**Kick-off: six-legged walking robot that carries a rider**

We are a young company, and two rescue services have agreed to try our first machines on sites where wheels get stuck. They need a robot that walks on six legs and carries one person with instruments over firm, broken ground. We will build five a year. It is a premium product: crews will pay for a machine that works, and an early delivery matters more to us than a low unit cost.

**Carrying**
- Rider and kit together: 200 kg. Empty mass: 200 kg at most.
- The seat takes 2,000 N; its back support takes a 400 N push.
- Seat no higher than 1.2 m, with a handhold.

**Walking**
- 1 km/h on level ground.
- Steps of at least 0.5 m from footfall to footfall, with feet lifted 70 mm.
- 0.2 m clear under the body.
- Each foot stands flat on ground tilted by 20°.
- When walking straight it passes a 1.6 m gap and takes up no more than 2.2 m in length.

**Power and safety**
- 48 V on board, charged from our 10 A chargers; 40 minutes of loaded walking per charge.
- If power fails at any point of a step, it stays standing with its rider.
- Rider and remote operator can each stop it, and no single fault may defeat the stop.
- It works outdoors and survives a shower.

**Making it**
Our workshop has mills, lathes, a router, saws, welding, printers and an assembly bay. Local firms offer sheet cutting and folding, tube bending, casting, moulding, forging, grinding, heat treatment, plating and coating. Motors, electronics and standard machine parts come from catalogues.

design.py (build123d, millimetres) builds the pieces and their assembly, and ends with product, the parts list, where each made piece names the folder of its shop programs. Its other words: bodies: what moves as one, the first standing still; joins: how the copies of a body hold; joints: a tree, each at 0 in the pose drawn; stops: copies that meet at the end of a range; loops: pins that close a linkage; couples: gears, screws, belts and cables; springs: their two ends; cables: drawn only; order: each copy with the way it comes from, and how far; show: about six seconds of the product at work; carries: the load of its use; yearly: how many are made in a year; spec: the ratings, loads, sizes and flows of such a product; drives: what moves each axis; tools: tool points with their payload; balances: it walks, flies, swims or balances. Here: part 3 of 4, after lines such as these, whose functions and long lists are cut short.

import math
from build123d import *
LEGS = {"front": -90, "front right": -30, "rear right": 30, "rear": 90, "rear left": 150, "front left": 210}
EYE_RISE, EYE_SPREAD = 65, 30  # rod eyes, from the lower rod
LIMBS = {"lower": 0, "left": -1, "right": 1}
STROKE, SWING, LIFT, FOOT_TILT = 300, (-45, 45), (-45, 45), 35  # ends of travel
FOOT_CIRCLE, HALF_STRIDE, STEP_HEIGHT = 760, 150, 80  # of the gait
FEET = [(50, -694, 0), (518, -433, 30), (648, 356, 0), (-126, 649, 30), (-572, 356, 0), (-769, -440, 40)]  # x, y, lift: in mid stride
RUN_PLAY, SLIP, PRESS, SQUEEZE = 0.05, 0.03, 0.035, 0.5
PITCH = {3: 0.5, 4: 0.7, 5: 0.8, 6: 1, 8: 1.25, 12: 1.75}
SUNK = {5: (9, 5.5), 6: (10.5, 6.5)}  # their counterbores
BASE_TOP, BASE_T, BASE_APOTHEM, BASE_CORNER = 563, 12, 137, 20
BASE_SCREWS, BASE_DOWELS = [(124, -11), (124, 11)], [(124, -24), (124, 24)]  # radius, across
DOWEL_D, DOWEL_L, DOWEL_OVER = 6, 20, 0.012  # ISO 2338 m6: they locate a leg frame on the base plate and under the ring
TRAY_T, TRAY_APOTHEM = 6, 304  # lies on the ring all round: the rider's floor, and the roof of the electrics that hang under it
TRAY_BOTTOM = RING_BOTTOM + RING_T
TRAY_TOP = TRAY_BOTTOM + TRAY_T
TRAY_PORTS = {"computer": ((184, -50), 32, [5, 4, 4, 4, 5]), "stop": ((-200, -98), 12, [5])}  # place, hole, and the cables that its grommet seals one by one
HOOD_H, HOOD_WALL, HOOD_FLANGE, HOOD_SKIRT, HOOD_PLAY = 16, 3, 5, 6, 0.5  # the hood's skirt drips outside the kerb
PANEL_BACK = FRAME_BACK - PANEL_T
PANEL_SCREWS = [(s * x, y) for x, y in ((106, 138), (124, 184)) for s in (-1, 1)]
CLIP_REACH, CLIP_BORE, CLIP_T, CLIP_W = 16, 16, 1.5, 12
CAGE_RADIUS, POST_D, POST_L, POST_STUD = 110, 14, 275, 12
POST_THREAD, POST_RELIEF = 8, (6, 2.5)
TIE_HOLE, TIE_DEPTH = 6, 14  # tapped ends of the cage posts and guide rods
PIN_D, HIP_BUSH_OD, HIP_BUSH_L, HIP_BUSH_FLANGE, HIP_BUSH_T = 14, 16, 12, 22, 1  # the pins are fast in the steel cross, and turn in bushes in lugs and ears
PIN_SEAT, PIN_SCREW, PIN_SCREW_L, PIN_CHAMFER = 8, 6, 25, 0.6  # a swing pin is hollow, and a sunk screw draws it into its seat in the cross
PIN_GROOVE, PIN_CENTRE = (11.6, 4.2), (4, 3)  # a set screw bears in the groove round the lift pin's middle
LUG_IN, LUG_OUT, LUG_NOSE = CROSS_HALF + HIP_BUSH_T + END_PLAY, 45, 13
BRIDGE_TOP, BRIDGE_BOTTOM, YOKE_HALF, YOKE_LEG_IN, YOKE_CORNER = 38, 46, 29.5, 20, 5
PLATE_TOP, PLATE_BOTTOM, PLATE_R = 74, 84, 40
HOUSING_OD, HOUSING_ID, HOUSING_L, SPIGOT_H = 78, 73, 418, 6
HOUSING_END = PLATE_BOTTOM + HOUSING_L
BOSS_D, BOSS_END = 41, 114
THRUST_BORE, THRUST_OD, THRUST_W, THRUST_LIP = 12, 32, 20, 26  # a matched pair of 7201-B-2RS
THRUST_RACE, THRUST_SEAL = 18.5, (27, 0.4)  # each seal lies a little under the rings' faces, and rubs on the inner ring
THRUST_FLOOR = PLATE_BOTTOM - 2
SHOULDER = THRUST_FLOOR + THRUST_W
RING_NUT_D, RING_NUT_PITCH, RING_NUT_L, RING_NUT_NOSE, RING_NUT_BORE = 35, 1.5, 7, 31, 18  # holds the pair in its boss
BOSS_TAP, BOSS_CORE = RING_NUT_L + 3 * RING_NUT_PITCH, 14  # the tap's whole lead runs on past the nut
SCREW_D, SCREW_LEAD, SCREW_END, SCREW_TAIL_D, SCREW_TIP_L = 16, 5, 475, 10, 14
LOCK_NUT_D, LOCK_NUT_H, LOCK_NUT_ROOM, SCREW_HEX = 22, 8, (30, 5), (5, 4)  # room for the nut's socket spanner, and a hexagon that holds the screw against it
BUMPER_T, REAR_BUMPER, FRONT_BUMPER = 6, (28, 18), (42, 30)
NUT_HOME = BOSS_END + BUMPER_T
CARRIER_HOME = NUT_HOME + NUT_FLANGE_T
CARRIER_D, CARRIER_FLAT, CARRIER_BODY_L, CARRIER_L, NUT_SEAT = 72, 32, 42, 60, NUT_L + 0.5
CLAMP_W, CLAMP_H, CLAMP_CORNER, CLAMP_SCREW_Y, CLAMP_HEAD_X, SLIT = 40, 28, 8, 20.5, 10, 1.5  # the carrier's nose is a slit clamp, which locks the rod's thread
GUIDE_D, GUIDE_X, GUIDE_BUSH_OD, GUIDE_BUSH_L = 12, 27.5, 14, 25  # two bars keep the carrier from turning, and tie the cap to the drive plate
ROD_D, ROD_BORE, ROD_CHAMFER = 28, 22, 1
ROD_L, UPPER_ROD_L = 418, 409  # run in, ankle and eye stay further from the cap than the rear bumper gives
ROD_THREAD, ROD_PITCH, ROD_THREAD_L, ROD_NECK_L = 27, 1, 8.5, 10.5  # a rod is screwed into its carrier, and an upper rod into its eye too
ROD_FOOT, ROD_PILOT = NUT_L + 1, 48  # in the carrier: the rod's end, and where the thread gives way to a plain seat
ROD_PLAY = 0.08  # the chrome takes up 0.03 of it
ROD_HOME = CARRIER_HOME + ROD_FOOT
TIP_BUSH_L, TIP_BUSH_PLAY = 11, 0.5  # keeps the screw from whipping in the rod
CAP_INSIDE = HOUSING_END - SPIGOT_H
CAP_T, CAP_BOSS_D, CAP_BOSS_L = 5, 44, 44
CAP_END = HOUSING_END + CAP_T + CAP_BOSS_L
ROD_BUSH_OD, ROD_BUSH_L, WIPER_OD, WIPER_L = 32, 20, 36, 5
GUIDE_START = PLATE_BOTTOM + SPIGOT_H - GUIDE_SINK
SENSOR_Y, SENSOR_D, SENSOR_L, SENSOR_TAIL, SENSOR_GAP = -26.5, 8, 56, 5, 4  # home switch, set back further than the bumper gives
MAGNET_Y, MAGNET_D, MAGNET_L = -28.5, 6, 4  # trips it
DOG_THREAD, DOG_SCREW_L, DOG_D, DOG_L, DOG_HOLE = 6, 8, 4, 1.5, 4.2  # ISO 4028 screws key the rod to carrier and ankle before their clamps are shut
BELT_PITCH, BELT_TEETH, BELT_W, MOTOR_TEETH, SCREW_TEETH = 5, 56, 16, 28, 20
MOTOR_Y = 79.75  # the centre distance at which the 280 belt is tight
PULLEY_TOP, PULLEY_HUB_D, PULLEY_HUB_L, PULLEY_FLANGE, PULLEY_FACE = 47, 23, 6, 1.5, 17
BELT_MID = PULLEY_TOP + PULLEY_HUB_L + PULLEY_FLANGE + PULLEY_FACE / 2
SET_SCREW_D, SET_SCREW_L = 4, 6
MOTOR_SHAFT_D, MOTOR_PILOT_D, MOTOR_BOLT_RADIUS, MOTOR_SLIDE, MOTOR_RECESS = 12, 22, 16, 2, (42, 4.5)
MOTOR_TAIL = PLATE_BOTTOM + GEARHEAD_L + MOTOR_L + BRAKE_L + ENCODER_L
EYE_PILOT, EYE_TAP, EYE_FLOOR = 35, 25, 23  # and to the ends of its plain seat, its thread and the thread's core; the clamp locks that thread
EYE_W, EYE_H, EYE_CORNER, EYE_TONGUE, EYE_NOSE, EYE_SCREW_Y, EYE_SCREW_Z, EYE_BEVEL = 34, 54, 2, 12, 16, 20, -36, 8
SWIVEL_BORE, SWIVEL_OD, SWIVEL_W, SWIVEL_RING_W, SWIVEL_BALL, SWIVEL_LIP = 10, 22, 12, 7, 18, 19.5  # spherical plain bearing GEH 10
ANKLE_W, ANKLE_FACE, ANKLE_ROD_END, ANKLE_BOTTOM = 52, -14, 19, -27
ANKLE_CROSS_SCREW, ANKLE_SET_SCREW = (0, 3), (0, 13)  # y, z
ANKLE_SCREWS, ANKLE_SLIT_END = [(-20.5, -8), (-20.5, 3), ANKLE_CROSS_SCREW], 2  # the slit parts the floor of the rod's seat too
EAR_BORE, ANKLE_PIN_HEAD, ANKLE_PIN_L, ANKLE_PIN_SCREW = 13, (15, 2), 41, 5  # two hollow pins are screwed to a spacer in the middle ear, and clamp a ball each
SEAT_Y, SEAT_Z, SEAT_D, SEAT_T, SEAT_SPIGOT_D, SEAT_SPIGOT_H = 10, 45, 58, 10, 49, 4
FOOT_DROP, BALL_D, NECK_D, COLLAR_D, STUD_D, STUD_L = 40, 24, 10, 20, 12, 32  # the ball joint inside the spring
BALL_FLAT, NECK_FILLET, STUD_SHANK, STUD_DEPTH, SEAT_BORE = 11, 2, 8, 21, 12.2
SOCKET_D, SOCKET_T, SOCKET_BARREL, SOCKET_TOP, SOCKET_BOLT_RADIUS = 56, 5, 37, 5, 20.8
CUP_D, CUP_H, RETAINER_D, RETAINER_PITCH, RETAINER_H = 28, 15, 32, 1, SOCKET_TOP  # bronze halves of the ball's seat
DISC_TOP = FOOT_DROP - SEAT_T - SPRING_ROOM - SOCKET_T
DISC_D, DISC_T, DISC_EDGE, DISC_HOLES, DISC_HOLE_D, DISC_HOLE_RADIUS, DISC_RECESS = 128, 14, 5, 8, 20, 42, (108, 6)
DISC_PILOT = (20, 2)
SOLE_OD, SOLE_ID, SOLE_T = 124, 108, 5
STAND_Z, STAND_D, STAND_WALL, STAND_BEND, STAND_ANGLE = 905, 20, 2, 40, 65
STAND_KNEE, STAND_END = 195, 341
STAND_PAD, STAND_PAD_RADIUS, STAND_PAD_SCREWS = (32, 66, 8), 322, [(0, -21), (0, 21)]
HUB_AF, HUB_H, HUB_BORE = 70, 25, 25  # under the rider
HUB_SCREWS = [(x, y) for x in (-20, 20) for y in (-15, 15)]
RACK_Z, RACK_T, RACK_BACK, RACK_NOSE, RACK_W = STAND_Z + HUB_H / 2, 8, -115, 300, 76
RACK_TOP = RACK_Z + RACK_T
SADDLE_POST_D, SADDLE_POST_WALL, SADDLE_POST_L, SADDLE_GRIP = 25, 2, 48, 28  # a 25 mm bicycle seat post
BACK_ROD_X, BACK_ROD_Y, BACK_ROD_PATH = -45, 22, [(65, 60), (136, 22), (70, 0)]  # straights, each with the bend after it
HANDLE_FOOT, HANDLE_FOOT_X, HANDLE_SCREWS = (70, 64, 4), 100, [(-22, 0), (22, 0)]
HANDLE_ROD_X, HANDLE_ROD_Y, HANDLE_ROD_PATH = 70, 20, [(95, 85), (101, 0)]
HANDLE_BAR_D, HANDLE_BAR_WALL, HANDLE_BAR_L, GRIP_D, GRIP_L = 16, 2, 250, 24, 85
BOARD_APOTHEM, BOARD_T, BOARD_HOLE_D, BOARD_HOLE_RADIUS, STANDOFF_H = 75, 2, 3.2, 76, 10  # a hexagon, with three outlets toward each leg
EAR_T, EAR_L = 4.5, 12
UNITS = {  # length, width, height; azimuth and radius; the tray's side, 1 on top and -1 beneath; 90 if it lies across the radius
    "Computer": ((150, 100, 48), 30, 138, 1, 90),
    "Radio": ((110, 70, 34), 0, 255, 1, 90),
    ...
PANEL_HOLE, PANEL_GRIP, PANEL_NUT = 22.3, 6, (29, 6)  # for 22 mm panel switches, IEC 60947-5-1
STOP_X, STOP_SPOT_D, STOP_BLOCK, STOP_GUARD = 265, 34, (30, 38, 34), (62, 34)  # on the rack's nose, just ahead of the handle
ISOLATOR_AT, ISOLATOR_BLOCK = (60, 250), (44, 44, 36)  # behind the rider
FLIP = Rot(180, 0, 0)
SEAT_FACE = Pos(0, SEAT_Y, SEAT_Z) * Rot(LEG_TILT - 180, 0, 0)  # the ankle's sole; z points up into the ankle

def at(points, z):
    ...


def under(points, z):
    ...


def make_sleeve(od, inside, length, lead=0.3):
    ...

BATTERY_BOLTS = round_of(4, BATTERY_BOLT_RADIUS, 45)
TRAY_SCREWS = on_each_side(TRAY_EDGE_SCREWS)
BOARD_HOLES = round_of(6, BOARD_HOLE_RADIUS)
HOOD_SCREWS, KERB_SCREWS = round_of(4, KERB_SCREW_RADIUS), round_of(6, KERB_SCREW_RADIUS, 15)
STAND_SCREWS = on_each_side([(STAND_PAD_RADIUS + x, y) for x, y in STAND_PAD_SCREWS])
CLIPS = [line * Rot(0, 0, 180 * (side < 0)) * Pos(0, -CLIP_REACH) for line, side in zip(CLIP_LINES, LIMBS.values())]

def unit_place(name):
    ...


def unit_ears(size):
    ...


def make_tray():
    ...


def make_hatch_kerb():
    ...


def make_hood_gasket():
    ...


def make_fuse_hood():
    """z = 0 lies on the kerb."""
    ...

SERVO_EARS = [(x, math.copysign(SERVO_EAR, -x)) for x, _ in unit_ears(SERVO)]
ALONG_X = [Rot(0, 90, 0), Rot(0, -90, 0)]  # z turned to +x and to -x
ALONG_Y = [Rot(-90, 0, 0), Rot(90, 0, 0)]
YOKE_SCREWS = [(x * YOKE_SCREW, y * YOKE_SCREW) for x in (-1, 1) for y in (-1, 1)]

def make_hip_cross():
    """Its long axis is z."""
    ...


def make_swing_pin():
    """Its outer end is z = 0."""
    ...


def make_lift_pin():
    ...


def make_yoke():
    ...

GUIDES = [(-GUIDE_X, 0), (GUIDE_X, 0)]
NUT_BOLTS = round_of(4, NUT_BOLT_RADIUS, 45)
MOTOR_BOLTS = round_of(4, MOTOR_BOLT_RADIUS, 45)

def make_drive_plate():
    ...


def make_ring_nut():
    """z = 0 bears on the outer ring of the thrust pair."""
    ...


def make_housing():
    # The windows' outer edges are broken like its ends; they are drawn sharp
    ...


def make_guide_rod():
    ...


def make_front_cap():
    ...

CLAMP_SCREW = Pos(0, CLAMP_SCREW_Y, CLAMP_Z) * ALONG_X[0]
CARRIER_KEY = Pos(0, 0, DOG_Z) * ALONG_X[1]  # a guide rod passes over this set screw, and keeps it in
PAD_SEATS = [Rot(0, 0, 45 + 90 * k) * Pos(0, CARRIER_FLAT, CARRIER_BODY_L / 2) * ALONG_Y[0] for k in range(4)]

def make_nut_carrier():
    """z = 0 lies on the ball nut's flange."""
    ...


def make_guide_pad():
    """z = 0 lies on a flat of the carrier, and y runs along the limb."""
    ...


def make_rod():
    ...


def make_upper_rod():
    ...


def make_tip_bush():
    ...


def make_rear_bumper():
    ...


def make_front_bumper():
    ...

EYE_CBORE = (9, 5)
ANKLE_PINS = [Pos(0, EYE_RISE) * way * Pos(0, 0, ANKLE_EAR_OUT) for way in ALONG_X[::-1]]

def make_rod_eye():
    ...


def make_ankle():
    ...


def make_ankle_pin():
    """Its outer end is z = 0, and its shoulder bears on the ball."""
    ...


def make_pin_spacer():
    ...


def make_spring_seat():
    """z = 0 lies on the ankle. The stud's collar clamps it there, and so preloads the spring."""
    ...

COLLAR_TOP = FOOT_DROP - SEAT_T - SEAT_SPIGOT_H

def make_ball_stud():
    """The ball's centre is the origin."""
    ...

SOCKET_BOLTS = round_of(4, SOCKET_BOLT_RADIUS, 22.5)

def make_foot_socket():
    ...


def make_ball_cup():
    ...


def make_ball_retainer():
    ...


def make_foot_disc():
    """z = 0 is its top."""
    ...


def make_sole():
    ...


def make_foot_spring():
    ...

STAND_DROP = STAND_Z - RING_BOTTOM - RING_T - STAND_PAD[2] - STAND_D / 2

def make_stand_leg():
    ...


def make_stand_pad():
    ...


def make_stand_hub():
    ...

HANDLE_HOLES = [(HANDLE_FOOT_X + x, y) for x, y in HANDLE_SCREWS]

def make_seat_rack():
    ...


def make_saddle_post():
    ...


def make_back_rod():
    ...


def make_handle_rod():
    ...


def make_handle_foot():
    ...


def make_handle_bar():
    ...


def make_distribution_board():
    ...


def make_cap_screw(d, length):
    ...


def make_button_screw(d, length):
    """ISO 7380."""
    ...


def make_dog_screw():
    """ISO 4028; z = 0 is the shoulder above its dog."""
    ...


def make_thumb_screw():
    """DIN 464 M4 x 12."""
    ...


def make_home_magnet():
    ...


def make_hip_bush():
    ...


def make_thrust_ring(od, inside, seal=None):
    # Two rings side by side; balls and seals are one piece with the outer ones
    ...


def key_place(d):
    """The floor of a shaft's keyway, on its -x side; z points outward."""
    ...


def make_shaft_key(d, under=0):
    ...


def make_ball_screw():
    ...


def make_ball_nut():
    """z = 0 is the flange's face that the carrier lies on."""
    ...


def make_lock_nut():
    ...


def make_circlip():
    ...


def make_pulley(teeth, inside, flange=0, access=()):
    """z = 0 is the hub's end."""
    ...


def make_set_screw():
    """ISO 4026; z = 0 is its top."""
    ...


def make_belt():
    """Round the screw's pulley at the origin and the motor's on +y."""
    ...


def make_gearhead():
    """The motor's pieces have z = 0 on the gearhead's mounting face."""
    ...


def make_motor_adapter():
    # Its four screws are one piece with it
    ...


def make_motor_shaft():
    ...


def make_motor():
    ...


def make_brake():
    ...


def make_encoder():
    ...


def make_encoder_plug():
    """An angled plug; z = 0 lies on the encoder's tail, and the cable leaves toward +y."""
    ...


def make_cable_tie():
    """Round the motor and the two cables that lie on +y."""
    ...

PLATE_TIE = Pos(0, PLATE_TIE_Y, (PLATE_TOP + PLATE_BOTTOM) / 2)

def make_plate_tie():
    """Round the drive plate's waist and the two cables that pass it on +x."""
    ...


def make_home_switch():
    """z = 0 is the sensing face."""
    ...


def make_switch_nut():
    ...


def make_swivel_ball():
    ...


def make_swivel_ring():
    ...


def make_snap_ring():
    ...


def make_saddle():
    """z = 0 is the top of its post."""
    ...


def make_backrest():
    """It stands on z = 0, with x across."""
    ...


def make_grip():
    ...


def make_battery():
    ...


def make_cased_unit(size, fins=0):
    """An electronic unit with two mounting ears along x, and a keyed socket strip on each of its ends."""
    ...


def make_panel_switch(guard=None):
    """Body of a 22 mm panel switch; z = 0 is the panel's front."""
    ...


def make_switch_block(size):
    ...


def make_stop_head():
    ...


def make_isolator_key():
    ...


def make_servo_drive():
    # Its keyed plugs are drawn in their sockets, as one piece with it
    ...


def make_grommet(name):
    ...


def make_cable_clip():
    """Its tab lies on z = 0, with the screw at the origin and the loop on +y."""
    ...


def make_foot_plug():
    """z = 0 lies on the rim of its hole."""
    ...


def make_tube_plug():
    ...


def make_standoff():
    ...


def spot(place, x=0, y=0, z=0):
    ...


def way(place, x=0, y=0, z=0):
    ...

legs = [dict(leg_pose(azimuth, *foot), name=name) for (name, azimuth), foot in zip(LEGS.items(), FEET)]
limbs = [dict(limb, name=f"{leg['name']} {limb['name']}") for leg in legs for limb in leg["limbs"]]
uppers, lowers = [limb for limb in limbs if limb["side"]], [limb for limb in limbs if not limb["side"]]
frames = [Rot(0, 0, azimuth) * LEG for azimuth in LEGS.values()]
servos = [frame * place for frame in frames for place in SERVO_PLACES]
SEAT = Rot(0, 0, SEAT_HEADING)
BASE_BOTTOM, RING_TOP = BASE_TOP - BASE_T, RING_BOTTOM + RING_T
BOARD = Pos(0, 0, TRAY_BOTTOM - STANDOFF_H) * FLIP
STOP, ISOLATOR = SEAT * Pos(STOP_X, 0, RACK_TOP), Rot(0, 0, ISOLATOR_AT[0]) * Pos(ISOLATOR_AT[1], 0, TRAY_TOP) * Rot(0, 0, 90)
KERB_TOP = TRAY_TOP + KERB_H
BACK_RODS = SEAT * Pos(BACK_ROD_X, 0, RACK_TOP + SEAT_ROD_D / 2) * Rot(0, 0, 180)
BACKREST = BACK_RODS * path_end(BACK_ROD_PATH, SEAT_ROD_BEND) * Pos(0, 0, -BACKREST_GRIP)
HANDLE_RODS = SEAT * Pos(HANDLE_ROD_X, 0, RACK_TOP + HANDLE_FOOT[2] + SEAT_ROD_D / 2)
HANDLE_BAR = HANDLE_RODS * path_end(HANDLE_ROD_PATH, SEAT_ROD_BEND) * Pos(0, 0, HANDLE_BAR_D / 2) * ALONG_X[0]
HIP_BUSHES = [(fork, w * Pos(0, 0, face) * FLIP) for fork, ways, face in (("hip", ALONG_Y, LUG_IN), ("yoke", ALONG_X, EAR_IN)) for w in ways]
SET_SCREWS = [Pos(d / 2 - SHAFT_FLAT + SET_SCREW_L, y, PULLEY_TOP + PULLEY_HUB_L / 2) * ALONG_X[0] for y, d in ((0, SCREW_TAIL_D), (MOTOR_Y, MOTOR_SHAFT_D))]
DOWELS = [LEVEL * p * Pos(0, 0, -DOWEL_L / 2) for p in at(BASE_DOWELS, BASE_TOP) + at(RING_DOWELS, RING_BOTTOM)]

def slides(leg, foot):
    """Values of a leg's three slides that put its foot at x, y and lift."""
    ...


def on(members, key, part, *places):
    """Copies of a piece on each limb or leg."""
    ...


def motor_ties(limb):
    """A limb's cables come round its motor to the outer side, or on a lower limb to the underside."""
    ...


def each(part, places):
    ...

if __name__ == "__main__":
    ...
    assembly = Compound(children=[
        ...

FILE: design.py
        *each(make_cap_screw(5, 16), [f * p for f in frames for p in under(PANEL_SCREWS, PANEL_BACK)]),  # Panel screw
        *each(make_cable_clip(), [f * p for f in frames for p in CLIPS]),  # Cable clip
        *each(make_cap_screw(5, 12), [f * p * Pos(0, 0, CLIP_T) for f in frames for p in CLIPS]),  # Clip screw
        *each(make_servo_drive(), servos),  # Servo drive
        *each(make_cap_screw(4, 10), [s * p for s in servos for p in at(SERVO_EARS, EAR_T)]),  # Drive screw
        Pos(0, 0, BASE_TOP) * make_battery(),  # Battery-1
        *each(make_cap_screw(6, 20), under(BATTERY_BOLTS, BASE_BOTTOM)),  # Battery screw
        Pos(0, 0, TRAY_BOTTOM) * make_tray(),  # Tray-1
        *each(make_button_screw(6, 16), at(TRAY_SCREWS, TRAY_TOP)),  # Tray screw
        Pos(0, 0, TRAY_TOP) * make_hatch_kerb(),  # Hatch kerb-1
        *each(make_cap_screw(4, 12), under(KERB_SCREWS, TRAY_BOTTOM)),  # Kerb screw
        Pos(0, 0, KERB_TOP) * make_hood_gasket(),  # Hood gasket-1
        Pos(0, 0, KERB_TOP) * make_fuse_hood(),  # Fuse hood-1
        *each(make_thumb_screw(), at(HOOD_SCREWS, KERB_TOP + HOOD_FLANGE)),  # Hood screw
        Pos(*TRAY_PORTS["computer"][0], TRAY_BOTTOM) * make_grommet("computer"),  # Grommet-1
        Pos(*TRAY_PORTS["stop"][0], TRAY_BOTTOM) * make_grommet("stop"),  # Stop grommet-1
        *each(make_standoff(), under(BOARD_HOLES, TRAY_BOTTOM)),  # Standoff
        BOARD * make_distribution_board(),  # Distribution board-1
        *each(make_cap_screw(3, 6), under(BOARD_HOLES, TRAY_BOTTOM - STANDOFF_H - BOARD_T)),  # Board screw
        unit_place("Computer") * make_cased_unit(UNITS["Computer"][0], 9),  # Computer-1
        unit_place("Radio") * make_cased_unit(UNITS["Radio"][0]),  # Radio-1
        unit_place("Inertial sensor") * make_cased_unit(UNITS["Inertial sensor"][0]),  # Inertial sensor-1
        unit_place("Contactor") * make_cased_unit(UNITS["Contactor"][0]),  # Contactor-1
        unit_place("Second contactor") * make_cased_unit(UNITS["Second contactor"][0]),  # Second contactor-1
        unit_place("Main fuse") * make_cased_unit(UNITS["Main fuse"][0]),  # Main fuse-1
        unit_place("Control fuse") * make_cased_unit(UNITS["Control fuse"][0]),  # Control fuse-1
        unit_place("Converter") * make_cased_unit(UNITS["Converter"][0], 5),  # Converter-1
        unit_place("Safety relay") * make_cased_unit(UNITS["Safety relay"][0]),  # Safety relay-1
        unit_place("Brake chopper") * make_cased_unit(UNITS["Brake chopper"][0], 4),  # Brake chopper-1
        *each(make_cap_screw(4, 10), [unit_place(n) * p for n in UNITS for p in at(unit_ears(UNITS[n][0]), EAR_T)]),  # Unit screw
        STOP * make_panel_switch(STOP_GUARD),  # Stop button body-1
        STOP * make_stop_head(),  # Stop button head-1
        STOP * make_switch_block(STOP_BLOCK),  # Stop button contacts-1
        ISOLATOR * make_panel_switch(),  # Isolator body-1
        ISOLATOR * make_isolator_key(),  # Isolator key-1
        ISOLATOR * make_switch_block(ISOLATOR_BLOCK),  # Isolator contacts-1

        Pos(0, 0, STAND_Z - HUB_H / 2) * SEAT * make_stand_hub(),  # Stand hub-1
        *each(make_stand_leg(), [Rot(0, 0, a) * Pos(HUB_AF / 2, 0, STAND_Z) for a in LEGS.values()]),  # Stand leg
        *each(make_stand_pad(), [Rot(0, 0, a) * Pos(STAND_PAD_RADIUS, 0, RING_TOP) for a in LEGS.values()]),  # Stand pad
        *each(make_tube_plug(), [Rot(0, 0, a) * Pos(STAND_END, 0, STAND_Z - STAND_DROP) * ALONG_X[0] for a in LEGS.values()]),  # Tube plug
        *each(make_cap_screw(6, 20), at(STAND_SCREWS, RING_TOP + STAND_PAD[2])),  # Stand screw
        SEAT * Pos(0, 0, RACK_Z) * make_seat_rack(),  # Seat rack-1
        *each(make_cap_screw(6, 20), [SEAT * p for p in at(HUB_SCREWS, RACK_TOP)]),  # Rack screw
        Pos(0, 0, RACK_TOP) * make_saddle_post(),  # Saddle post-1
        SEAT * Pos(0, 0, RACK_TOP + SADDLE_POST_L) * make_saddle(),  # Saddle-1
        *each(make_back_rod(), [BACK_RODS * Pos(0, s * BACK_ROD_Y) for s in (-1, 1)]),  # Back rod
        BACKREST * make_backrest(),  # Backrest-1
        SEAT * Pos(HANDLE_FOOT_X, 0, RACK_TOP) * make_handle_foot(),  # Handle foot-1
        *each(make_cap_screw(6, 12), [SEAT * p for p in at(HANDLE_HOLES, RACK_TOP + HANDLE_FOOT[2])]),  # Handle screw
        *each(make_handle_rod(), [HANDLE_RODS * Pos(0, s * HANDLE_ROD_Y) for s in (-1, 1)]),  # Handle rod
        HANDLE_BAR * Pos(0, 0, -HANDLE_BAR_L / 2) * make_handle_bar(),  # Handle bar-1
        *each(make_grip(), [HANDLE_BAR * turn * Pos(0, 0, HANDLE_BAR_L / 2) for turn in (Pos(), FLIP)]),  # Grip

        *on(limbs, "cross", make_swing_pin(), *[w * Pos(0, 0, LUG_OUT) for w in ALONG_Y]),  # Swing pin
        *on(limbs, "cross", make_cap_screw(PIN_SCREW, PIN_SCREW_L), *[w * Pos(0, 0, LUG_OUT - SUNK[PIN_SCREW][1]) for w in ALONG_Y]),  # Swing pin screw
        *on(limbs, "cross", make_hip_cross(), ALONG_Y[0]),  # Hip cross
        *each(make_hip_bush(), [limb[fork] * place for limb in limbs for fork, place in HIP_BUSHES]),  # Hip bush
        *on(limbs, "cross", make_lift_pin(), ALONG_X[0]),  # Lift pin
        *on(limbs, "cross", make_dog_screw(), FLIP * Pos(0, 0, PIN_GROOVE[0] / 2 + DOG_L)),  # Lift pin set screw
        *on(limbs, "yoke", make_yoke()),  # Yoke
        *on(limbs, "yoke", make_cap_screw(5, 45), *under(YOKE_SCREWS, BRIDGE_TOP)),  # Yoke screw
        *on(limbs, "barrel", make_drive_plate()),  # Drive plate
        *on(limbs, "barrel", make_thrust_ring(THRUST_OD, THRUST_RACE + RUN_PLAY, THRUST_SEAL), Pos(0, 0, THRUST_FLOOR)),  # Thrust bearing outer
        *on(limbs, "barrel", make_thrust_ring(THRUST_RACE - RUN_PLAY, THRUST_BORE), Pos(0, 0, THRUST_FLOOR)),  # Thrust bearing inner
        *on(limbs, "barrel", make_ring_nut(), Pos(0, 0, SHOULDER)),  # Ring nut
        *on(limbs, "barrel", make_rear_bumper(), Pos(0, 0, BOSS_END)),  # Rear bumper
        *on(limbs, "barrel", make_ball_screw()),  # Ball screw
        *on(limbs, "barrel", make_lock_nut(), Pos(0, 0, THRUST_FLOOR)),  # Lock nut
        *on(limbs, "barrel", make_tip_bush(), Pos(0, 0, SCREW_END)),  # Tip bush
        *on(limbs, "barrel", make_circlip(), Pos(0, 0, SCREW_END + TIP_BUSH_L)),  # Circlip
        *on(limbs, "rod", make_ball_nut(), Pos(0, 0, CARRIER_HOME)),  # Ball nut
        *on(limbs, "rod", make_button_screw(5, 20), *under(NUT_BOLTS, NUT_HOME)),  # Nut screw
        *on(limbs, "rod", make_nut_carrier(), Pos(0, 0, CARRIER_HOME)),  # Nut carrier
        *on(limbs, "rod", make_sleeve(GUIDE_BUSH_OD + PRESS, GUIDE_D + RUN_PLAY, GUIDE_BUSH_L), *at(GUIDES, CARRIER_HOME)),  # Guide bush
        *on(lowers, "rod", make_rod(), Pos(0, 0, ROD_HOME)),  # Rod
        *on(uppers, "rod", make_upper_rod(), Pos(0, 0, ROD_HOME)),  # Upper rod
        *on(limbs, "rod", make_dog_screw(), Pos(0, 0, CARRIER_HOME) * CARRIER_KEY * Pos(0, 0, (ROD_D - ROD_PLAY) / 2)),  # Rod set screw
        *on(limbs, "rod", make_cap_screw(6, 25), Pos(0, 0, CARRIER_HOME) * CLAMP_SCREW * Pos(0, 0, CLAMP_HEAD_X)),  # Clamp screw
        *on(lowers, "rod", make_guide_pad(), *[Pos(0, 0, CARRIER_HOME) * seat for seat in PAD_SEATS]),  # Guide pad
        *on(limbs, "rod", make_home_magnet(), Pos(0, MAGNET_Y, CARRIER_HOME)),  # Home magnet
        *on(limbs, "barrel", make_guide_rod(), *at(GUIDES, GUIDE_START)),  # Guide rod
        *on(limbs, "barrel", make_cap_screw(TIE_HOLE, 20), *under(GUIDES, PLATE_TOP)),  # Guide screw
        *on(limbs, "barrel", make_home_switch(), Pos(0, SENSOR_Y, NUT_HOME - SENSOR_GAP)),  # Home switch
        *on(limbs, "barrel", make_switch_nut(), Pos(0, SENSOR_Y, PLATE_TOP - 4)),  # Switch nut
        *on(limbs, "barrel", make_housing(), Pos(0, 0, PLATE_BOTTOM)),  # Housing
        *on(limbs, "barrel", make_front_cap()),  # Front cap
        *on(limbs, "barrel", make_sleeve(ROD_BUSH_OD + PRESS, ROD_D, ROD_BUSH_L), Pos(0, 0, CAP_END - WIPER_L - 1 - ROD_BUSH_L)),  # Rod bush
        *on(limbs, "barrel", make_sleeve(WIPER_OD + SQUEEZE, ROD_D - SQUEEZE, WIPER_L), Pos(0, 0, CAP_END - WIPER_L)),  # Wiper
        *on(limbs, "barrel", make_front_bumper(), Pos(0, 0, CAP_INSIDE - BUMPER_T)),  # Front bumper
        *on(limbs, "barrel", make_cap_screw(TIE_HOLE, 16), *at(GUIDES, HOUSING_END + CAP_T)),  # Cap screw
        *on(limbs, "motor", make_gearhead()),  # Gearhead
        *on(limbs, "motor", make_motor_adapter()),  # Motor adapter
        *on(limbs, "motor", make_motor_shaft()),  # Motor shaft
        *on(limbs, "motor", make_motor()),  # Motor
        *on(limbs, "motor", make_brake()),  # Brake
        *on(limbs, "motor", make_encoder()),  # Encoder
        *on(limbs, "barrel", make_encoder_plug(), Pos(0, MOTOR_Y, MOTOR_TAIL)),  # Encoder plug
        *on(limbs, "motor", make_cap_screw(4, 12), *under(MOTOR_BOLTS, PLATE_TOP + MOTOR_RECESS[1] - PLATE_BOTTOM)),  # Motor screw
        *on(limbs, "barrel", make_shaft_key(MOTOR_SHAFT_D), Pos(0, MOTOR_Y) * key_place(MOTOR_SHAFT_D)),  # Motor key
        *on(limbs, "barrel", make_shaft_key(SCREW_TAIL_D), key_place(SCREW_TAIL_D)),  # Screw key
        *on(limbs, "barrel", make_pulley(MOTOR_TEETH, MOTOR_SHAFT_D, PULLEY_FLANGE, MOTOR_BOLTS), Pos(0, MOTOR_Y, PULLEY_TOP)),  # Motor pulley
        *on(limbs, "barrel", make_pulley(SCREW_TEETH, SCREW_TAIL_D), Pos(0, 0, PULLEY_TOP)),  # Screw pulley
        *on(limbs, "barrel", make_set_screw(), *SET_SCREWS),  # Pulley set screw
        *on(limbs, "barrel", make_belt(), Pos(0, 0, BELT_MID)),  # Belt
        *each(make_cable_tie(), [place for limb in limbs for place in motor_ties(limb)]),  # Cable tie
        *each(make_plate_tie(), [limb["barrel"] * PLATE_TIE * Rot(0, 180 * (limb["side"] < 0), 0) for limb in limbs]),  # Plate tie

        *on(uppers, "end", make_rod_eye()),  # Rod eye
        *on(uppers, "end", make_cap_screw(5, 25), *[Pos(EYE_W / 2 - EYE_CBORE[1], s * EYE_SCREW_Y, EYE_SCREW_Z) * ALONG_X[0] for s in (-1, 1)]),  # Eye screw
        *on(uppers, "end", make_swivel_ring(), ALONG_X[0]),  # Swivel ring
        *on(uppers, "end", make_snap_ring(), ALONG_X[0] * Pos(0, 0, SWIVEL_RING_W / 2)),  # Snap ring
        *on(legs, "ankle", make_swivel_ball(), *[Pos(s * EYE_SPREAD, EYE_RISE) * ALONG_X[0] for s in (-1, 1)]),  # Swivel ball
        *on(legs, "ankle", make_pin_spacer(), Pos(0, EYE_RISE) * ALONG_X[0]),  # Pin spacer
        *on(legs, "ankle", make_ankle_pin(), *ANKLE_PINS),  # Ankle pin
        *on(legs, "ankle", make_cap_screw(ANKLE_PIN_SCREW, 45), *[pin * Pos(0, 0, -SUNK[ANKLE_PIN_SCREW][1]) for pin in ANKLE_PINS]),  # Ankle pin screw
        *on(legs, "ankle", make_ankle()),  # Ankle
        *on(legs, "ankle", make_cap_screw(6, 50), *[Pos(-ANKLE_W / 2, y, z) * ALONG_X[1] for y, z in ANKLE_SCREWS]),  # Ankle screw
        *on(legs, "ankle", make_dog_screw(), Pos((ROD_D - ROD_PLAY) / 2, *ANKLE_SET_SCREW) * ALONG_X[0]),  # Ankle set screw
        *on(legs, "seat", make_spring_seat()),  # Spring seat
        *on(legs, "seat", make_ball_stud(), Pos(0, 0, -FOOT_DROP)),  # Ball stud
        *on(legs, "spring", make_foot_spring()),  # Foot spring
        *on(legs, "foot", make_foot_socket()),  # Foot socket
        *on(legs, "foot", make_ball_cup()),  # Ball cup
        *on(legs, "foot", make_ball_retainer()),  # Ball retainer
        *on(legs, "foot", make_foot_disc(), Pos(0, 0, DISC_TOP)),  # Foot disc
        *on(legs, "foot", make_cap_screw(4, 16), *under(SOCKET_BOLTS, DISC_TOP - DISC_T + DISC_RECESS[1])),  # Disc screw
        *on(legs, "foot", make_sole(), Pos(0, 0, DISC_TOP - DISC_T - SOLE_T)),  # Sole
        *on(legs, "foot", make_foot_plug(), Pos(0, 0, DISC_TOP - DISC_PILOT[1])),  # Foot plug
    ])


# ---------------------------------------------------------------- product
GOLD, SILVER = "#c9a53a anodised aluminium", "aluminium"


def made(name, material, finish, *threads):
    return name, {"folder": name.lower().replace(" ", "_"), "material": material, "finish": finish, **({"threads": list(threads)} if threads else {})}


def bought(name, sold_as, material, finish, grams, *threads, **more):
    return name, {"bought": sold_as, "material": material, "finish": finish, "grams": grams, **({"threads": list(threads)} if threads else {}), **more}


def thread(male, d, pitch, z0, z1, x=0, y=0):
    return {"male": male, "d": d, "pitch": pitch, "from": [x, y, z0], "to": [x, y, z1]}


def hub_thread(shaft):
    return {"male": False, "d": SET_SCREW_D, "pitch": PITCH[SET_SCREW_D], "from": [shaft / 2, 0, PULLEY_HUB_L / 2], "to": [PULLEY_HUB_D / 2, 0, PULLEY_HUB_L / 2]}


ALU, ALU_SHEET, STEEL = "aluminium 6061-T6", "aluminium 5052-H32", "structural steel S355"
MOTOR_TORQUE, MOTOR_PEAK, MOTOR_RPM, MOTOR_TOP_RPM, GEARHEAD_RATIO = 0.44, 1.0, 8600, 13000, 8
MOTOR_AMPS, IDLE_AMPS, LIMB_FUSE = 13.5, 3, 25  # at its rating, and with its foot in the air
SERVO_MOTOR = (f"brushless servo gear motor 48 V 400 W, {MOTOR_TORQUE} N m at {MOTOR_RPM} rpm, {MOTOR_PEAK} N m peak, {MOTOR_TOP_RPM} rpm at most, planetary {GEARHEAD_RATIO}:1, "
               "with 24 V spring brake 1 N m and multi-turn absolute encoder")
BALL_SCREW = f"ball screw and nut {SCREW_D} x {SCREW_LEAD}, thread {SCREW_END - SHOULDER} long, 13.5 kN, ends machined"
THRUST_PAIR = "angular contact ball bearing 7201-B-2RS, lip seals on both sides, greased for life, matched pair, 12 x 32 x 20"
SWIVEL = "spherical plain bearing GEH10, 10 x 22 x 12"
STOP_BUTTON, ISOLATOR_SWITCH = "latching mushroom stop button 22 mm with guard ring, two NC contacts 24 V 3 A, IP65", "battery isolator switch 22 mm with panel seal, 60 V 250 A, IP65"
CONTACTOR = "DC contactor 60 V 250 A with precharge and mirror contact, 24 V coil"
MOTOR_PULLEY = f"timing pulley AT5, {MOTOR_TEETH} teeth, {BELT_W} mm belt, two flanges, bore {MOTOR_SHAFT_D} with keyway"
SCREW_PULLEY = f"timing pulley AT5, {SCREW_TEETH} teeth, {BELT_W} mm belt, no flanges, bore {SCREW_TAIL_D} with keyway"
SCREWS = {"Base": "M8x25", "Ring": "M6x25", "Link": "M6x45", "Bracket": "M8x25", "Cage": "M6x16", "Panel": "M5x16", "Clip": "M5x12", "Kerb": "M4x12", "Drive": "M4x10", "Battery": "M6x20", "Board": "M3x6", "Unit": "M4x10",
          "Stand": "M6x20", "Rack": "M6x20", "Handle": "M6x12", "Swing pin": "M6x25", "Yoke": "M5x45", "Clamp": "M6x25", "Guide": "M6x20", "Cap": "M6x16", "Motor": "M4x12",
          "Eye": "M5x25", "Ankle": "M6x50", "Ankle pin": "M5x45", "Disc": "M4x16"}
PANEL_END = -PANEL_GRIP - PANEL_NUT[1] - 2

pieces = dict([
    *[made(name, ALU, GOLD) for name in ("Base plate", "Leg frame", "Top ring", "Hip bracket", "Yoke", "Front cap", "Foot disc")],
    made("Nut carrier", ALU, GOLD, thread(False, ROD_THREAD, ROD_PITCH, ROD_PILOT, NUT_SEAT)),
    made("Drive plate", ALU, GOLD, thread(False, RING_NUT_D, RING_NUT_PITCH, BOSS_END, BOSS_END - BOSS_TAP), thread(False, SENSOR_D, 1, PLATE_TOP, PLATE_BOTTOM + SPIGOT_H, 0, SENSOR_Y)),
    made("Ankle", ALU, GOLD, {"male": False, "d": STUD_D, "pitch": PITCH[STUD_D], "from": spot(SEAT_FACE), "to": spot(SEAT_FACE, z=STUD_DEPTH)}),
    *[made(name, ALU, SILVER) for name in ("Housing", "Spring seat")],
    made("Rod eye", ALU, SILVER, thread(False, ROD_THREAD, ROD_PITCH, -EYE_PILOT, -EYE_TAP)),
    made("Foot socket", ALU, SILVER, thread(False, RETAINER_D, RETAINER_PITCH, SOCKET_TOP, -1)),
    made("Cage post", ALU, "#8a8d90 anodised aluminium", thread(True, POST_THREAD, PITCH[POST_THREAD], -POST_STUD, -POST_RELIEF[1])),
    made("Cage floor", ALU, "dark grey paint"),
    *[made(name, ALU, "#1c1c1e anodised aluminium") for name in ("Tray", "Hatch kerb")],
    made("Hood gasket", "foam", "black rubber"),
    made("Drive panel", ALU_SHEET, "#1c1c1e anodised aluminium"),
    made("Fuse hood", "PA12", "black plastic"),
    made("Tie link", "stainless steel 304", "stainless steel"),
    made("Hip cross", "alloy steel 42CrMo4", "zinc steel"),
    *[made(name, "alloy steel 42CrMo4", "ground steel") for name in ("Swing pin", "Lift pin", "Ankle pin")],
    made("Ring nut", "steel C45", "blackened steel", thread(True, RING_NUT_D, RING_NUT_PITCH, BOSS_END - SHOULDER - RING_NUT_L, BOSS_END - SHOULDER)),
    made("Guide rod", "hardened shaft steel", "bright steel"),

    made("Rod", "steel C45", "grey steel", thread(True, ROD_THREAD, ROD_PITCH, 0, ROD_THREAD_L)),
    made("Upper rod", "steel C45", "grey steel", *[thread(True, ROD_THREAD, ROD_PITCH, z, z + ROD_THREAD_L) for z in (0, UPPER_ROD_L - ROD_THREAD_L)]),
    *[made(name, "acetal (POM)", "white plastic") for name in ("Tip bush", "Guide pad")],
    *[made(name, "rubber NBR", "black rubber") for name in ("Rear bumper", "Front bumper")],
    made("Pin spacer", "stainless steel 303", "stainless steel"),
    made("Ball stud", "alloy steel 42CrMo4", "ground steel", thread(True, STUD_D, PITCH[STUD_D], COLLAR_TOP + STUD_SHANK, COLLAR_TOP + STUD_L)),
    made("Ball cup", "phosphor bronze", "bronze"),
    made("Ball retainer", "phosphor bronze", "bronze", thread(True, RETAINER_D, RETAINER_PITCH, 0, RETAINER_H)),
    made("Foot spring", "spring steel", "blackened steel"),
    made("Sole", "rubber NBR", "#27407f rubber"),
    *[made(name, STEEL, "chrome") for name in ("Stand hub", "Stand leg", "Stand pad", "Handle foot", "Handle rod", "Handle bar")],
    *[made(name, STEEL, "black paint") for name in ("Seat rack", "Saddle post", "Back rod")],
    made("Distribution board", "FR4", "green plastic"),

    *[(f"{name} screw", {"bought": f"ISO4762 {size}", "finish": "bright steel" if name in ("Ankle", "Eye") else "blackened steel"}) for name, size in SCREWS.items()],
    ("Nut screw", {"bought": "ISO7380 M5x20", "finish": "blackened steel"}),
    ("Tray screw", {"bought": "ISO7380 M6x16", "finish": "blackened steel"}),
    ("Dowel", {"bought": f"ISO2338 {DOWEL_D}x{DOWEL_L}"}),
    bought("Hood screw", "knurled thumb screw M4 x 12, with collar, head 16 x 9.5", "stainless steel 303", "stainless steel", 8.8, thread(True, 4, PITCH[4], 0, -12)),
    bought("Motor key", "parallel key DIN6885 A 4 x 4 x 16, steel C45", "steel C45", "bright steel", 1.9),
    bought("Screw key", "parallel key DIN6885 A 3 x 3 x 16, steel C45", "steel C45", "bright steel", 1.1),
    bought("Snap ring", "flat snap ring SB 22 for a bore, groove 22.6 x 1.1", "spring steel", "blackened spring steel", 0.8),
    *[bought(name, "dog point set screw M6 x 8, ISO 4028", "steel 45H", "black steel", 1, thread(True, DOG_THREAD, PITCH[DOG_THREAD], 0, DOG_SCREW_L - DOG_L)) for name in ("Lift pin set screw", "Rod set screw", "Ankle set screw")],
    bought("Home magnet", "neodymium disc magnet 6 x 4, N42", "neodymium", "nickel", 0.9),
    bought("Link spacer", "aluminium round spacer 6.4 x 12 x 25", "aluminium", SILVER, 5),
    bought("Standoff", "male-female hexagon standoff M3 x 10 + 6, brass", "brass", "brass", 2, thread(True, 3, PITCH[3], 0, -TRAY_T), thread(False, 3, PITCH[3], STANDOFF_H, STANDOFF_H - 7)),
    bought("Hip bush", "flanged composite bush 14 x 16 x 12, flange 22", "steel with bronze and PTFE lining", "tin-plated steel", 6),
    bought("Guide bush", "wrapped composite bush 12 x 14 x 25", "steel with bronze and PTFE lining", "tin-plated steel", 8),
    bought("Rod bush", "wrapped composite bush 28 x 32 x 20", "steel with bronze and PTFE lining", "tin-plated steel", 29),
    bought("Wiper", "rubber-cased rod wiper 28 x 36 x 5", "rubber NBR", "black rubber", 5),
    bought("Thrust bearing outer", THRUST_PAIR, "bearing steel", "bright steel", 52),
    bought("Thrust bearing inner", THRUST_PAIR, "bearing steel", "bright steel", 22),
    bought("Lock nut", "precision lock nut M12 x 1, 22 x 8", "steel", "blackened steel", 14, thread(False, THRUST_BORE, 1, 0, -LOCK_NUT_H)),
    bought("Ball screw", BALL_SCREW, "bearing steel", "bright steel", 590, thread(True, THRUST_BORE, 1, PLATE_TOP - 1, THRUST_FLOOR + 2)),
    bought("Ball nut", BALL_SCREW, "bearing steel", "grey steel", 220),
    bought("Circlip", "shaft circlip DIN 471 10 x 1, groove 9.6 x 1.1", "spring steel", "blackened spring steel", 0.4),
    bought("Home switch", "magnetic proximity switch M8 x 1, 24 V PNP, 56 long", "stainless steel", "stainless steel", 14, thread(True, SENSOR_D, 1, 0, SENSOR_TAIL - SENSOR_L)),
    ("Switch nut", {"bought": "ISO4035 M8x1"}),
    bought("Gearhead", SERVO_MOTOR, "steel", "#4a4d52 paint", 420, *[thread(False, 4, PITCH[4], 0, 9, *p) for p in MOTOR_BOLTS]),
    bought("Motor shaft", SERVO_MOTOR, "steel", "bright steel", 55),
    bought("Motor adapter", SERVO_MOTOR, "aluminium", SILVER, 60),
    bought("Motor", SERVO_MOTOR, "steel", "black paint", 1200),
    bought("Brake", SERVO_MOTOR, "aluminium", SILVER, 260),
    bought("Encoder", SERVO_MOTOR, "plastic", "black plastic", 35),
    bought("Encoder plug", SERVO_MOTOR, "plastic", "#e0404a plastic", 4),
    bought("Motor pulley", MOTOR_PULLEY, "aluminium 6061", SILVER, 74, hub_thread(MOTOR_SHAFT_D)),
    bought("Screw pulley", SCREW_PULLEY, "aluminium 6061", SILVER, 36, hub_thread(SCREW_TAIL_D)),
    ("Pulley set screw", {"bought": f"ISO4026 M{SET_SCREW_D}x{SET_SCREW_L}", "finish": "blackened steel"}),
    bought("Belt", f"timing belt AT5, {BELT_W} wide, endless, {BELT_TEETH * BELT_PITCH} long, {BELT_TEETH} teeth", "rubber", "black rubber", 11, flexible=True),
    *[bought(name, "cable tie 3.6 x 300, nylon, 180 N", "pa66", "natural white nylon", 1, flexible=True) for name in ("Cable tie", "Plate tie")],
    bought("Swivel ring", SWIVEL, "bearing steel", "blackened steel", 8),
    bought("Swivel ball", SWIVEL, "bearing steel", "bright steel", 13),
    bought("Saddle", "sprung bicycle saddle with clamp for a 25 mm post", "plastic", "black plastic", 750),
    bought("Backrest", "padded backrest of a pillion seat, with its clamp for two 14 mm rods", "plastic", "black plastic", 260),
    bought("Foot plug", "rubber blanking plug for a 10 mm hole, head 14", "rubber", "black rubber", 1),
    bought("Tube plug", "rubber plug for 20 x 2 tube", "rubber", "black rubber", 3),
    bought("Grommet", "multi-cable membrane grommet for a 32 mm hole in 6 mm plate, five cables, IP65", "rubber", "black rubber", 11),
    bought("Stop grommet", "membrane grommet for a 12 mm hole in 6 mm plate, one cable, IP67", "rubber", "black rubber", 2),
    bought("Cable clip", "P-clip 16 x 12 for an M5 screw", "pa66", "black plastic", 2),
    bought("Grip", "handlebar grip 16 x 85", "rubber", "black rubber", 26),
    bought("Battery", "lithium-ion battery pack 48 V 40 Ah, 200 A, 400 A for 10 s, with protection board, thermistor and charging socket", "aluminium", "black paint", 11500, *[thread(False, 6, PITCH[6], 0, 14, *p) for p in BATTERY_BOLTS]),
    bought("Servo drive", "EtherCAT servo drive 48 V, 15 A, 35 A peak, with 24 V logic and brake inputs, two-channel safe torque off, and its mating plugs", "aluminium", "black paint", 230),
    bought("Computer", "fanless real-time computer 24 V 35 W with EtherCAT master, IP65", "aluminium", "black paint", 900),
    bought("Radio", "wireless access point with safety stop channel, 24 V 5 W, IP65", "plastic", "white plastic", 220),
    bought("Inertial sensor", "inertial measurement unit 24 V 1 W", "aluminium", "dark grey paint", 60),
    *[bought(name, CONTACTOR, "plastic", "black plastic", 450) for name in ("Contactor", "Second contactor")],
    bought("Main fuse", "bolt-down fuse 58 V 200 A in its holder", "plastic", "black plastic", 130),
    bought("Control fuse", "blade fuse 58 V 15 A in its holder", "plastic", "black plastic", 20),
    bought("Converter", "DC-DC converter 48 V to 24 V, 400 W, short-circuit proof", "aluminium", "black paint", 520),
    bought("Safety relay", "two-channel safety relay 24 V with delayed 10 A contacts, feedback loop and manual reset", "plastic", "dark grey plastic", 180),
    bought("Brake chopper", "shunt regulator with braking resistor, 56 V 300 W", "aluminium", "black paint", 330),
    bought("Stop button body", STOP_BUTTON, "pa6", "black plastic", 40, thread(True, 22, 1.5, PANEL_END, -0.5)),
    bought("Stop button head", STOP_BUTTON, "pa6", "red plastic", 14),
    bought("Stop button contacts", STOP_BUTTON, "pa6", "black plastic", 32, thread(False, 22, 1.5, -PANEL_GRIP, PANEL_END)),
    bought("Isolator body", ISOLATOR_SWITCH, "pa6", "black plastic", 20, thread(True, 22, 1.5, PANEL_END, -0.5)),
    bought("Isolator key", ISOLATOR_SWITCH, "pa6", "black plastic", 12),
    bought("Isolator contacts", ISOLATOR_SWITCH, "pa6", "black plastic", 180, thread(False, 22, 1.5, -PANEL_GRIP, PANEL_END)),
])


def copies(name, index=0, count=1):
    """Names of the copies that the limb or leg of this index has, if each has so many."""
    return [f"{name}-{index * count + k + 1}" for k in range(count)]


def put(names, place=None, direction=(0, 0, 1), travel=40):
    return {"put": names, "from": way(place or Pos(), *direction), "travel": travel}


def fork_bushes(names, place, ways):
    """Steps that bring two bushes in by a fork's mouth, which z points out of, and draw them into its sides."""
    return [{"put": [name], "path": [way(place, *Vector(side) * -HIP_BUSH_L), way(place, z=30)]} for name, side in zip(names, ways)]


def hook_in(limb):
    """An upper limb is lowered beside its bracket, with its eye between the ankle's ears, and is then swung into the bracket's fork."""
    side, hip = limb["side"], limb["hip"]
    return {"put": [f"@{limb['name']}"], "turn": {"at": spot(limb["end"], z=-25), "axis": way(hip, y=side), "angle": 5}, "path": [way(limb["ankle"], x=2 * side), way(hip, y=70)]}


def group(name, *steps):
    return {"group": name, "steps": list(steps)}


UP, DOWN, RIGHT, LEFT, OUTER, INNER = (0, 0, 1), (0, 0, -1), (1, 0, 0), (-1, 0, 0), (0, 1, 0), (0, -1, 0)
bodies, joins, joints, stops, loops, couples, springs, drives, cables = {"body": []}, [], [], [], [], [], [], [], []

# The motor works through the gearhead (90%), the belt (97%) and the screw (90%): 2480 N at its rating, 5640 N at its peak, 190 mm/s at most. The brake holds 7200 N.
# The belt is pulled with 140 N at the rating, 320 N at the peak and 360 N when the brake slips; its teeth bear 330 N at full speed and 500 N at rest.
RATIO = GEARHEAD_RATIO * SCREW_TEETH / MOTOR_TEETH
RATED_THRUST, PEAK_THRUST = [round(torque * RATIO * 0.9 * 0.97 * 0.9 * 2000 * math.pi / SCREW_LEAD, -1) for torque in (MOTOR_TORQUE, MOTOR_PEAK)]
LIMB_SPEED = round(MOTOR_TOP_RPM / RATIO * SCREW_LEAD / 60)


def build_limb(i, limb):
    """Adds a limb's bodies, joins and joints, and gives the steps that put it together and hang it on its bracket."""
    name, barrel, yoke, hip = limb["name"], limb["barrel"], limb["yoke"], limb["hip"]
    n = lambda piece, count=1: copies(piece, i, count)
    one = lambda piece: n(piece)[0]
    rod = copies("Upper rod", uppers.index(limb)) if limb["side"] else copies("Rod", lowers.index(limb))
    motor = [one(p) for p in ("Gearhead", "Motor adapter", "Motor", "Brake", "Encoder", "Encoder plug")]
    bushes, set_screws, pads = n("Hip bush", 4), n("Pulley set screw", 2), [] if limb["side"] else copies("Guide pad", lowers.index(limb), 4)
    bodies[f"{name} cross"] = [*[one(p) for p in ("Hip cross", "Lift pin", "Lift pin set screw")], *n("Swing pin", 2), *n("Swing pin screw", 2)]
    bodies[f"{name} barrel"] = [*motor, *[one(p) for p in ("Yoke", "Drive plate", "Thrust bearing outer", "Ring nut", "Rear bumper", "Home switch", "Switch nut", "Housing", "Front cap", "Rod bush", "Wiper", "Front bumper", "Belt")],
                                *bushes[2:], *n("Yoke screw", 4), *n("Guide rod", 2), *n("Guide screw", 2), *n("Cap screw", 2), *n("Motor screw", 4), *n("Cable tie", 2), *n("Plate tie")]
    bodies[f"{name} rod"] = [*[one(p) for p in ("Ball nut", "Nut carrier", "Home magnet", "Rod set screw", "Clamp screw")], *rod, *n("Nut screw", 4), *n("Guide bush", 2), *pads]
    bodies[f"{name} screw"] = [one(p) for p in ("Ball screw", "Thrust bearing inner", "Lock nut", "Tip bush", "Circlip", "Screw key", "Screw pulley")] + set_screws[:1]
    bodies[f"{name} motor"] = [one(p) for p in ("Motor shaft", "Motor key", "Motor pulley")] + set_screws[1:]
    for part, seat, how in [(bushes[:2], "Hip bracket", "press"), (bushes[2:], "Yoke", "press"), (n("Guide bush", 2) + pads, "Nut carrier", "press"), (rod, "Nut carrier", "clamp"),
                            (n("Rod bush") + n("Wiper"), "Front cap", "press"), (n("Front bumper"), "Front cap", "glue"), (n("Rear bumper"), "Ring nut", "glue"), (n("Home magnet"), "Nut carrier", "glue"),
                            (n("Circlip"), "Ball screw", "snap"), (n("Tip bush") + n("Screw key"), "Ball screw", "press"), (n("Motor key"), "Motor shaft", "press"), (n("Cable tie", 2), "Motor", "tie"),
                            (n("Plate tie"), "Drive plate", "tie")]:  # a tie latches in its own ratchet
        joins.extend([copy, one(seat), how] for copy in part)
    axis = way(barrel, z=1)
    # Swing and lift follow the three slides. A slide uses its whole stroke only together with the other two: the controller keeps the hips within their range.
    joints.extend([
        {"name": f"{name} swing", "type": "hinge", "on": "body", "moves": f"{name} cross", "at": spot(hip), "axis": way(hip, y=1), "range": [round(end - limb["swing"], 1) for end in SWING]},
        {"name": f"{name} lift", "type": "hinge", "on": f"{name} cross", "moves": f"{name} barrel", "at": spot(hip), "axis": way(yoke, x=-1), "range": [round(end - limb["rise"], 1) for end in LIFT]},
        {"name": name, "type": "slide", "on": f"{name} barrel", "moves": f"{name} rod", "at": spot(barrel, z=CAP_END), "axis": axis, "range": [round(-limb["out"], 2), round(STROKE - limb["out"], 2)]},
        {"name": f"{name} screw", "type": "hinge", "on": f"{name} barrel", "moves": f"{name} screw", "at": spot(barrel, z=SHOULDER), "axis": axis},
        {"name": f"{name} motor", "type": "hinge", "on": f"{name} barrel", "moves": f"{name} motor", "at": spot(limb["motor"]), "axis": axis}])
    stops.extend([{"joint": name, "at": round(-limb["out"], 2), "between": [one("Ball nut"), one("Rear bumper")]},
                  {"joint": name, "at": round(STROKE - limb["out"], 2), "between": [one("Nut carrier"), one("Front bumper")]}])
    couples.extend([{"follows": f"{name} screw", "drive": name, "ratio": -360 / SCREW_LEAD, "between": [one("Ball screw"), one("Ball nut")], "unit": True},
                    {"follows": f"{name} motor", "drive": f"{name} screw", "between": [one("Motor pulley"), one("Screw pulley")], "belt": one("Belt")}])
    drives.append({"joint": name, "by": [one("Gearhead"), one("Motor shaft")], "rated": RATED_THRUST, "peak": PEAK_THRUST, "speed": LIMB_SPEED, "brake": True})

    steps = [
        {"put": n("Drive plate")},
        put(n("Thrust bearing outer") + n("Thrust bearing inner"), barrel),
        put(n("Ring nut"), barrel),
        put(n("Rear bumper"), barrel),
        group(f"{name} carrier", {"put": n("Nut carrier")}, put(n("Guide bush", 2), barrel, DOWN), put(n("Home magnet"), barrel, DOWN),
              *[put([pad], barrel * seat, UP, 15) for pad, seat in zip(pads, PAD_SEATS)]),
        group(f"{name} spindle", {"put": n("Ball screw") + n("Ball nut")}, put([f"@{name} carrier"], barrel, UP, 400), put(n("Nut screw", 4), barrel, DOWN),
              put(n("Tip bush"), barrel), put(n("Circlip"), barrel), put(rod, barrel, UP, 340), put(n("Rod set screw"), barrel, LEFT, 25), put(n("Clamp screw"), barrel, RIGHT, 50)),
        put([f"@{name} spindle"], barrel, UP, 80),
        put(n("Lock nut"), barrel, DOWN),
        put(n("Guide rod", 2), barrel, UP, 340),
        put(n("Guide screw", 2), barrel, DOWN),
        put(n("Home switch"), barrel, DOWN, 60),
        put(n("Switch nut"), barrel, DOWN),
        put(n("Housing"), barrel, UP, 760),
        group(f"{name} cap", {"put": n("Front cap")}, put(n("Rod bush"), barrel), put(n("Wiper"), barrel), put(n("Front bumper"), barrel, DOWN)),
        put([f"@{name} cap"], barrel, UP, 340),
        put(n("Cap screw", 2), barrel),
        put(motor + n("Motor shaft"), barrel, UP, 50),
        put(n("Motor screw", 4), barrel, DOWN),
        put(n("Screw key") + n("Motor key"), barrel, LEFT, 10),
        put(n("Screw pulley"), barrel, DOWN),
        put(n("Motor pulley"), barrel, DOWN),
        put(set_screws, barrel, RIGHT, 10),
        {"put": n("Belt"), "in_place": "wound"},  # endless: it slides over the screw's pulley as the motor's goes on, and is tightened by sliding the motor
        {"put": n("Cable tie", 2) + n("Plate tie"), "in_place": "tied"},
        group(f"{name} yoke", {"put": n("Yoke")}, *fork_bushes(bushes[2:], yoke * FLIP, (RIGHT, LEFT))),
        put([f"@{name} yoke"], barrel, DOWN),
        put(n("Yoke screw", 4), barrel, DOWN, 60),
        put(n("Hip cross"), yoke, DOWN, 50),
        put(n("Lift pin"), yoke, RIGHT, 60),
        put(n("Lift pin set screw"), limb["cross"], DOWN, 20)]
    if limb["side"]:
        k = uppers.index(limb)
        eye, ring, ball, clip = [copies(p, k)[0] for p in ("Rod eye", "Swivel ring", "Swivel ball", "Snap ring")]
        bodies[f"{name} rod"] += [eye, ring, clip, *copies("Eye screw", k, 2)]
        joins.extend([[eye, *rod, "clamp"], [ring, eye, "press"], [clip, eye, "snap"]])
        steps += [group(f"{name} eye", {"put": [eye]}, put([ring, ball], yoke, RIGHT), put([clip], yoke, RIGHT)), put([f"@{name} eye"], yoke), put(copies("Eye screw", k, 2), yoke, RIGHT)]
    pinned = [put([copy], hip, side, 30) for piece in ("Swing pin", "Swing pin screw") for copy, side in zip(n(piece, 2), (OUTER, INNER))]
    return [group(name, *steps), hook_in(limb) if limb["side"] else put([f"@{name}"], hip, UP, 60), *pinned]


def build_leg(k, leg):
    """Adds a leg's ankle and foot, which close its three limbs into one mechanism."""
    name, ankle, seat, foot = leg["name"], leg["ankle"], leg["seat"], leg["foot"]
    n = lambda piece, count=1: copies(piece, k, count)
    lower = f"{name} lower rod"
    lower_steps, left_steps, right_steps = [build_limb(i, limbs[i]) for i in range(3 * k, 3 * k + 3)]
    bodies[lower] += [*n("Ankle"), *n("Ankle screw", len(ANKLE_SCREWS)), *n("Ankle set screw"), *n("Ankle pin", 2), *n("Ankle pin screw", 2), *n("Swivel ball", 2), *n("Pin spacer"),
                      *n("Spring seat"), *n("Ball stud"), *n("Foot spring")]
    bodies[f"{name} foot"] = [*n("Foot socket"), *n("Ball cup"), *n("Ball retainer"), *n("Foot disc"), *n("Disc screw", 4), *n("Sole"), *n("Foot plug")]
    joins.extend([[*n("Ankle"), *n("Rod"), "clamp"], [*n("Sole"), *n("Foot disc"), "glue"], [*n("Foot plug"), *n("Foot socket"), "press"]])
    loops.extend({"between": [f"{name} {limb} rod", lower], "type": "ball", "at": spot(ankle, side * EYE_SPREAD, EYE_RISE), "axis": way(ankle, x=1)} for limb, side in LIMBS.items() if side)
    joints.append({"name": f"{name} foot", "type": "ball", "on": lower, "moves": f"{name} foot", "at": spot(foot), "axis": list(UP), "range": [-FOOT_TILT, FOOT_TILT],
                   "after": slides(leg, (*[1.1 * v for v in FEET[k][:2]], STEP_HEIGHT))})
    springs.append({"copy": n("Foot spring")[0], "from": [f"{name} foot", spot(foot, z=DISC_TOP + SOCKET_T)], "to": [lower, spot(seat, z=-SEAT_T)]})
    return [
        *lower_steps,
        group(f"{name} ankle", {"put": n("Ankle")}, put(n("Pin spacer"), ankle, RIGHT, 90)),
        put([f"@{name} ankle"], ankle, UP, 60),
        put(n("Ankle set screw"), ankle, RIGHT, 20),
        put(n("Ankle screw", len(ANKLE_SCREWS)), ankle, LEFT, 60),
        *left_steps, *right_steps,
        *[put([copy], ankle, side, 60) for piece in ("Ankle pin", "Ankle pin screw") for copy, side in zip(n(piece, 2), (LEFT, RIGHT))],
        group(f"{name} foot", {"put": n("Foot socket")}, put(n("Ball cup"), foot), put(n("Ball stud"), foot), put(n("Ball retainer"), foot, UP, 60), put(n("Foot spring"), foot, UP, 80),
              put(n("Spring seat"), seat), put(n("Foot disc"), foot, DOWN), put(n("Disc screw", 4), foot, DOWN), put(n("Sole"), foot, DOWN)),
        put([f"@{name} foot"], seat, DOWN, 25),  # its stud is tightened to 35 N m from below
        put(n("Foot plug"), foot, DOWN, 25)]


def build_frame(k, frame):
    """A leg frame with its hip brackets and servo drives, set on its dowels in the base plate."""
    n = lambda piece, count=1: copies(piece, k, count)
    dowels = n("Dowel", len(DOWELS))
    joins.extend([dowel, *n("Leg frame"), "press"] for dowel in dowels)
    brackets = [step for i in range(3 * k, 3 * k + 3) for step in (group(f"bracket {i + 1}", {"put": copies("Hip bracket", i)}, *fork_bushes(copies("Hip bush", i, 4)[:2], frame, (OUTER, INNER))),
                                                                   put([f"@bracket {i + 1}"], frame))]
    return [group(f"leg frame {k + 1}", {"put": n("Leg frame")}, put(dowels[:len(BASE_DOWELS)], None, DOWN, 20), put(dowels[len(BASE_DOWELS):], None, UP, 20), *brackets, put(n("Bracket screw", 6), frame, UP, 50),
                  put(n("Cable clip", 3), frame), put(n("Clip screw", 3), frame),
                  put(n("Drive panel"), frame, DOWN), put(n("Panel screw", 4), frame, DOWN), put(n("Servo drive", 3), frame, DOWN), put(n("Drive screw", 6), frame, DOWN)),
            put([f"@leg frame {k + 1}"], None, UP, 80), put(n("Base screw", 2), None, DOWN)]


def fit_unit(k, name):
    return [put(copies(name), unit_place(name), UP, 60), put(copies("Unit screw", k, 2), unit_place(name), UP, 60)]


# The backrest and the saddle are tightened by their own clamp screws
# Screws, studs, ring nuts and retainers go in with medium-strength thread locker.
# The kerb is bedded in sealant, and so is every screw in the tray.
# The stand and the handle are TIG welded, then plated; the rack is welded, then powder coated.
joins += [*[[f"Stand leg-{k + 1}", *pair] for k in range(len(LEGS)) for pair in (("Stand hub-1", "weld"), (f"Stand pad-{k + 1}", "weld"), (f"Tube plug-{k + 1}", "press"))],
          *[[c, "Seat rack-1", "weld"] for c in ("Saddle post-1", "Back rod-1", "Back rod-2")],
          *[[rod, c, "weld"] for rod in copies("Handle rod", 0, 2) for c in ("Handle foot-1", "Handle bar-1")], ["Saddle-1", "Saddle post-1", "clamp"], *[[c, "Tray-1", "snap"] for c in ("Grommet-1", "Stop grommet-1")],
          ["Hood gasket-1", "Fuse hood-1", "glue"],
          *[["Backrest-1", rod, "clamp"] for rod in copies("Back rod", 0, 2)], *[[grip, "Handle bar-1", "press"] for grip in copies("Grip", 0, 2)]]
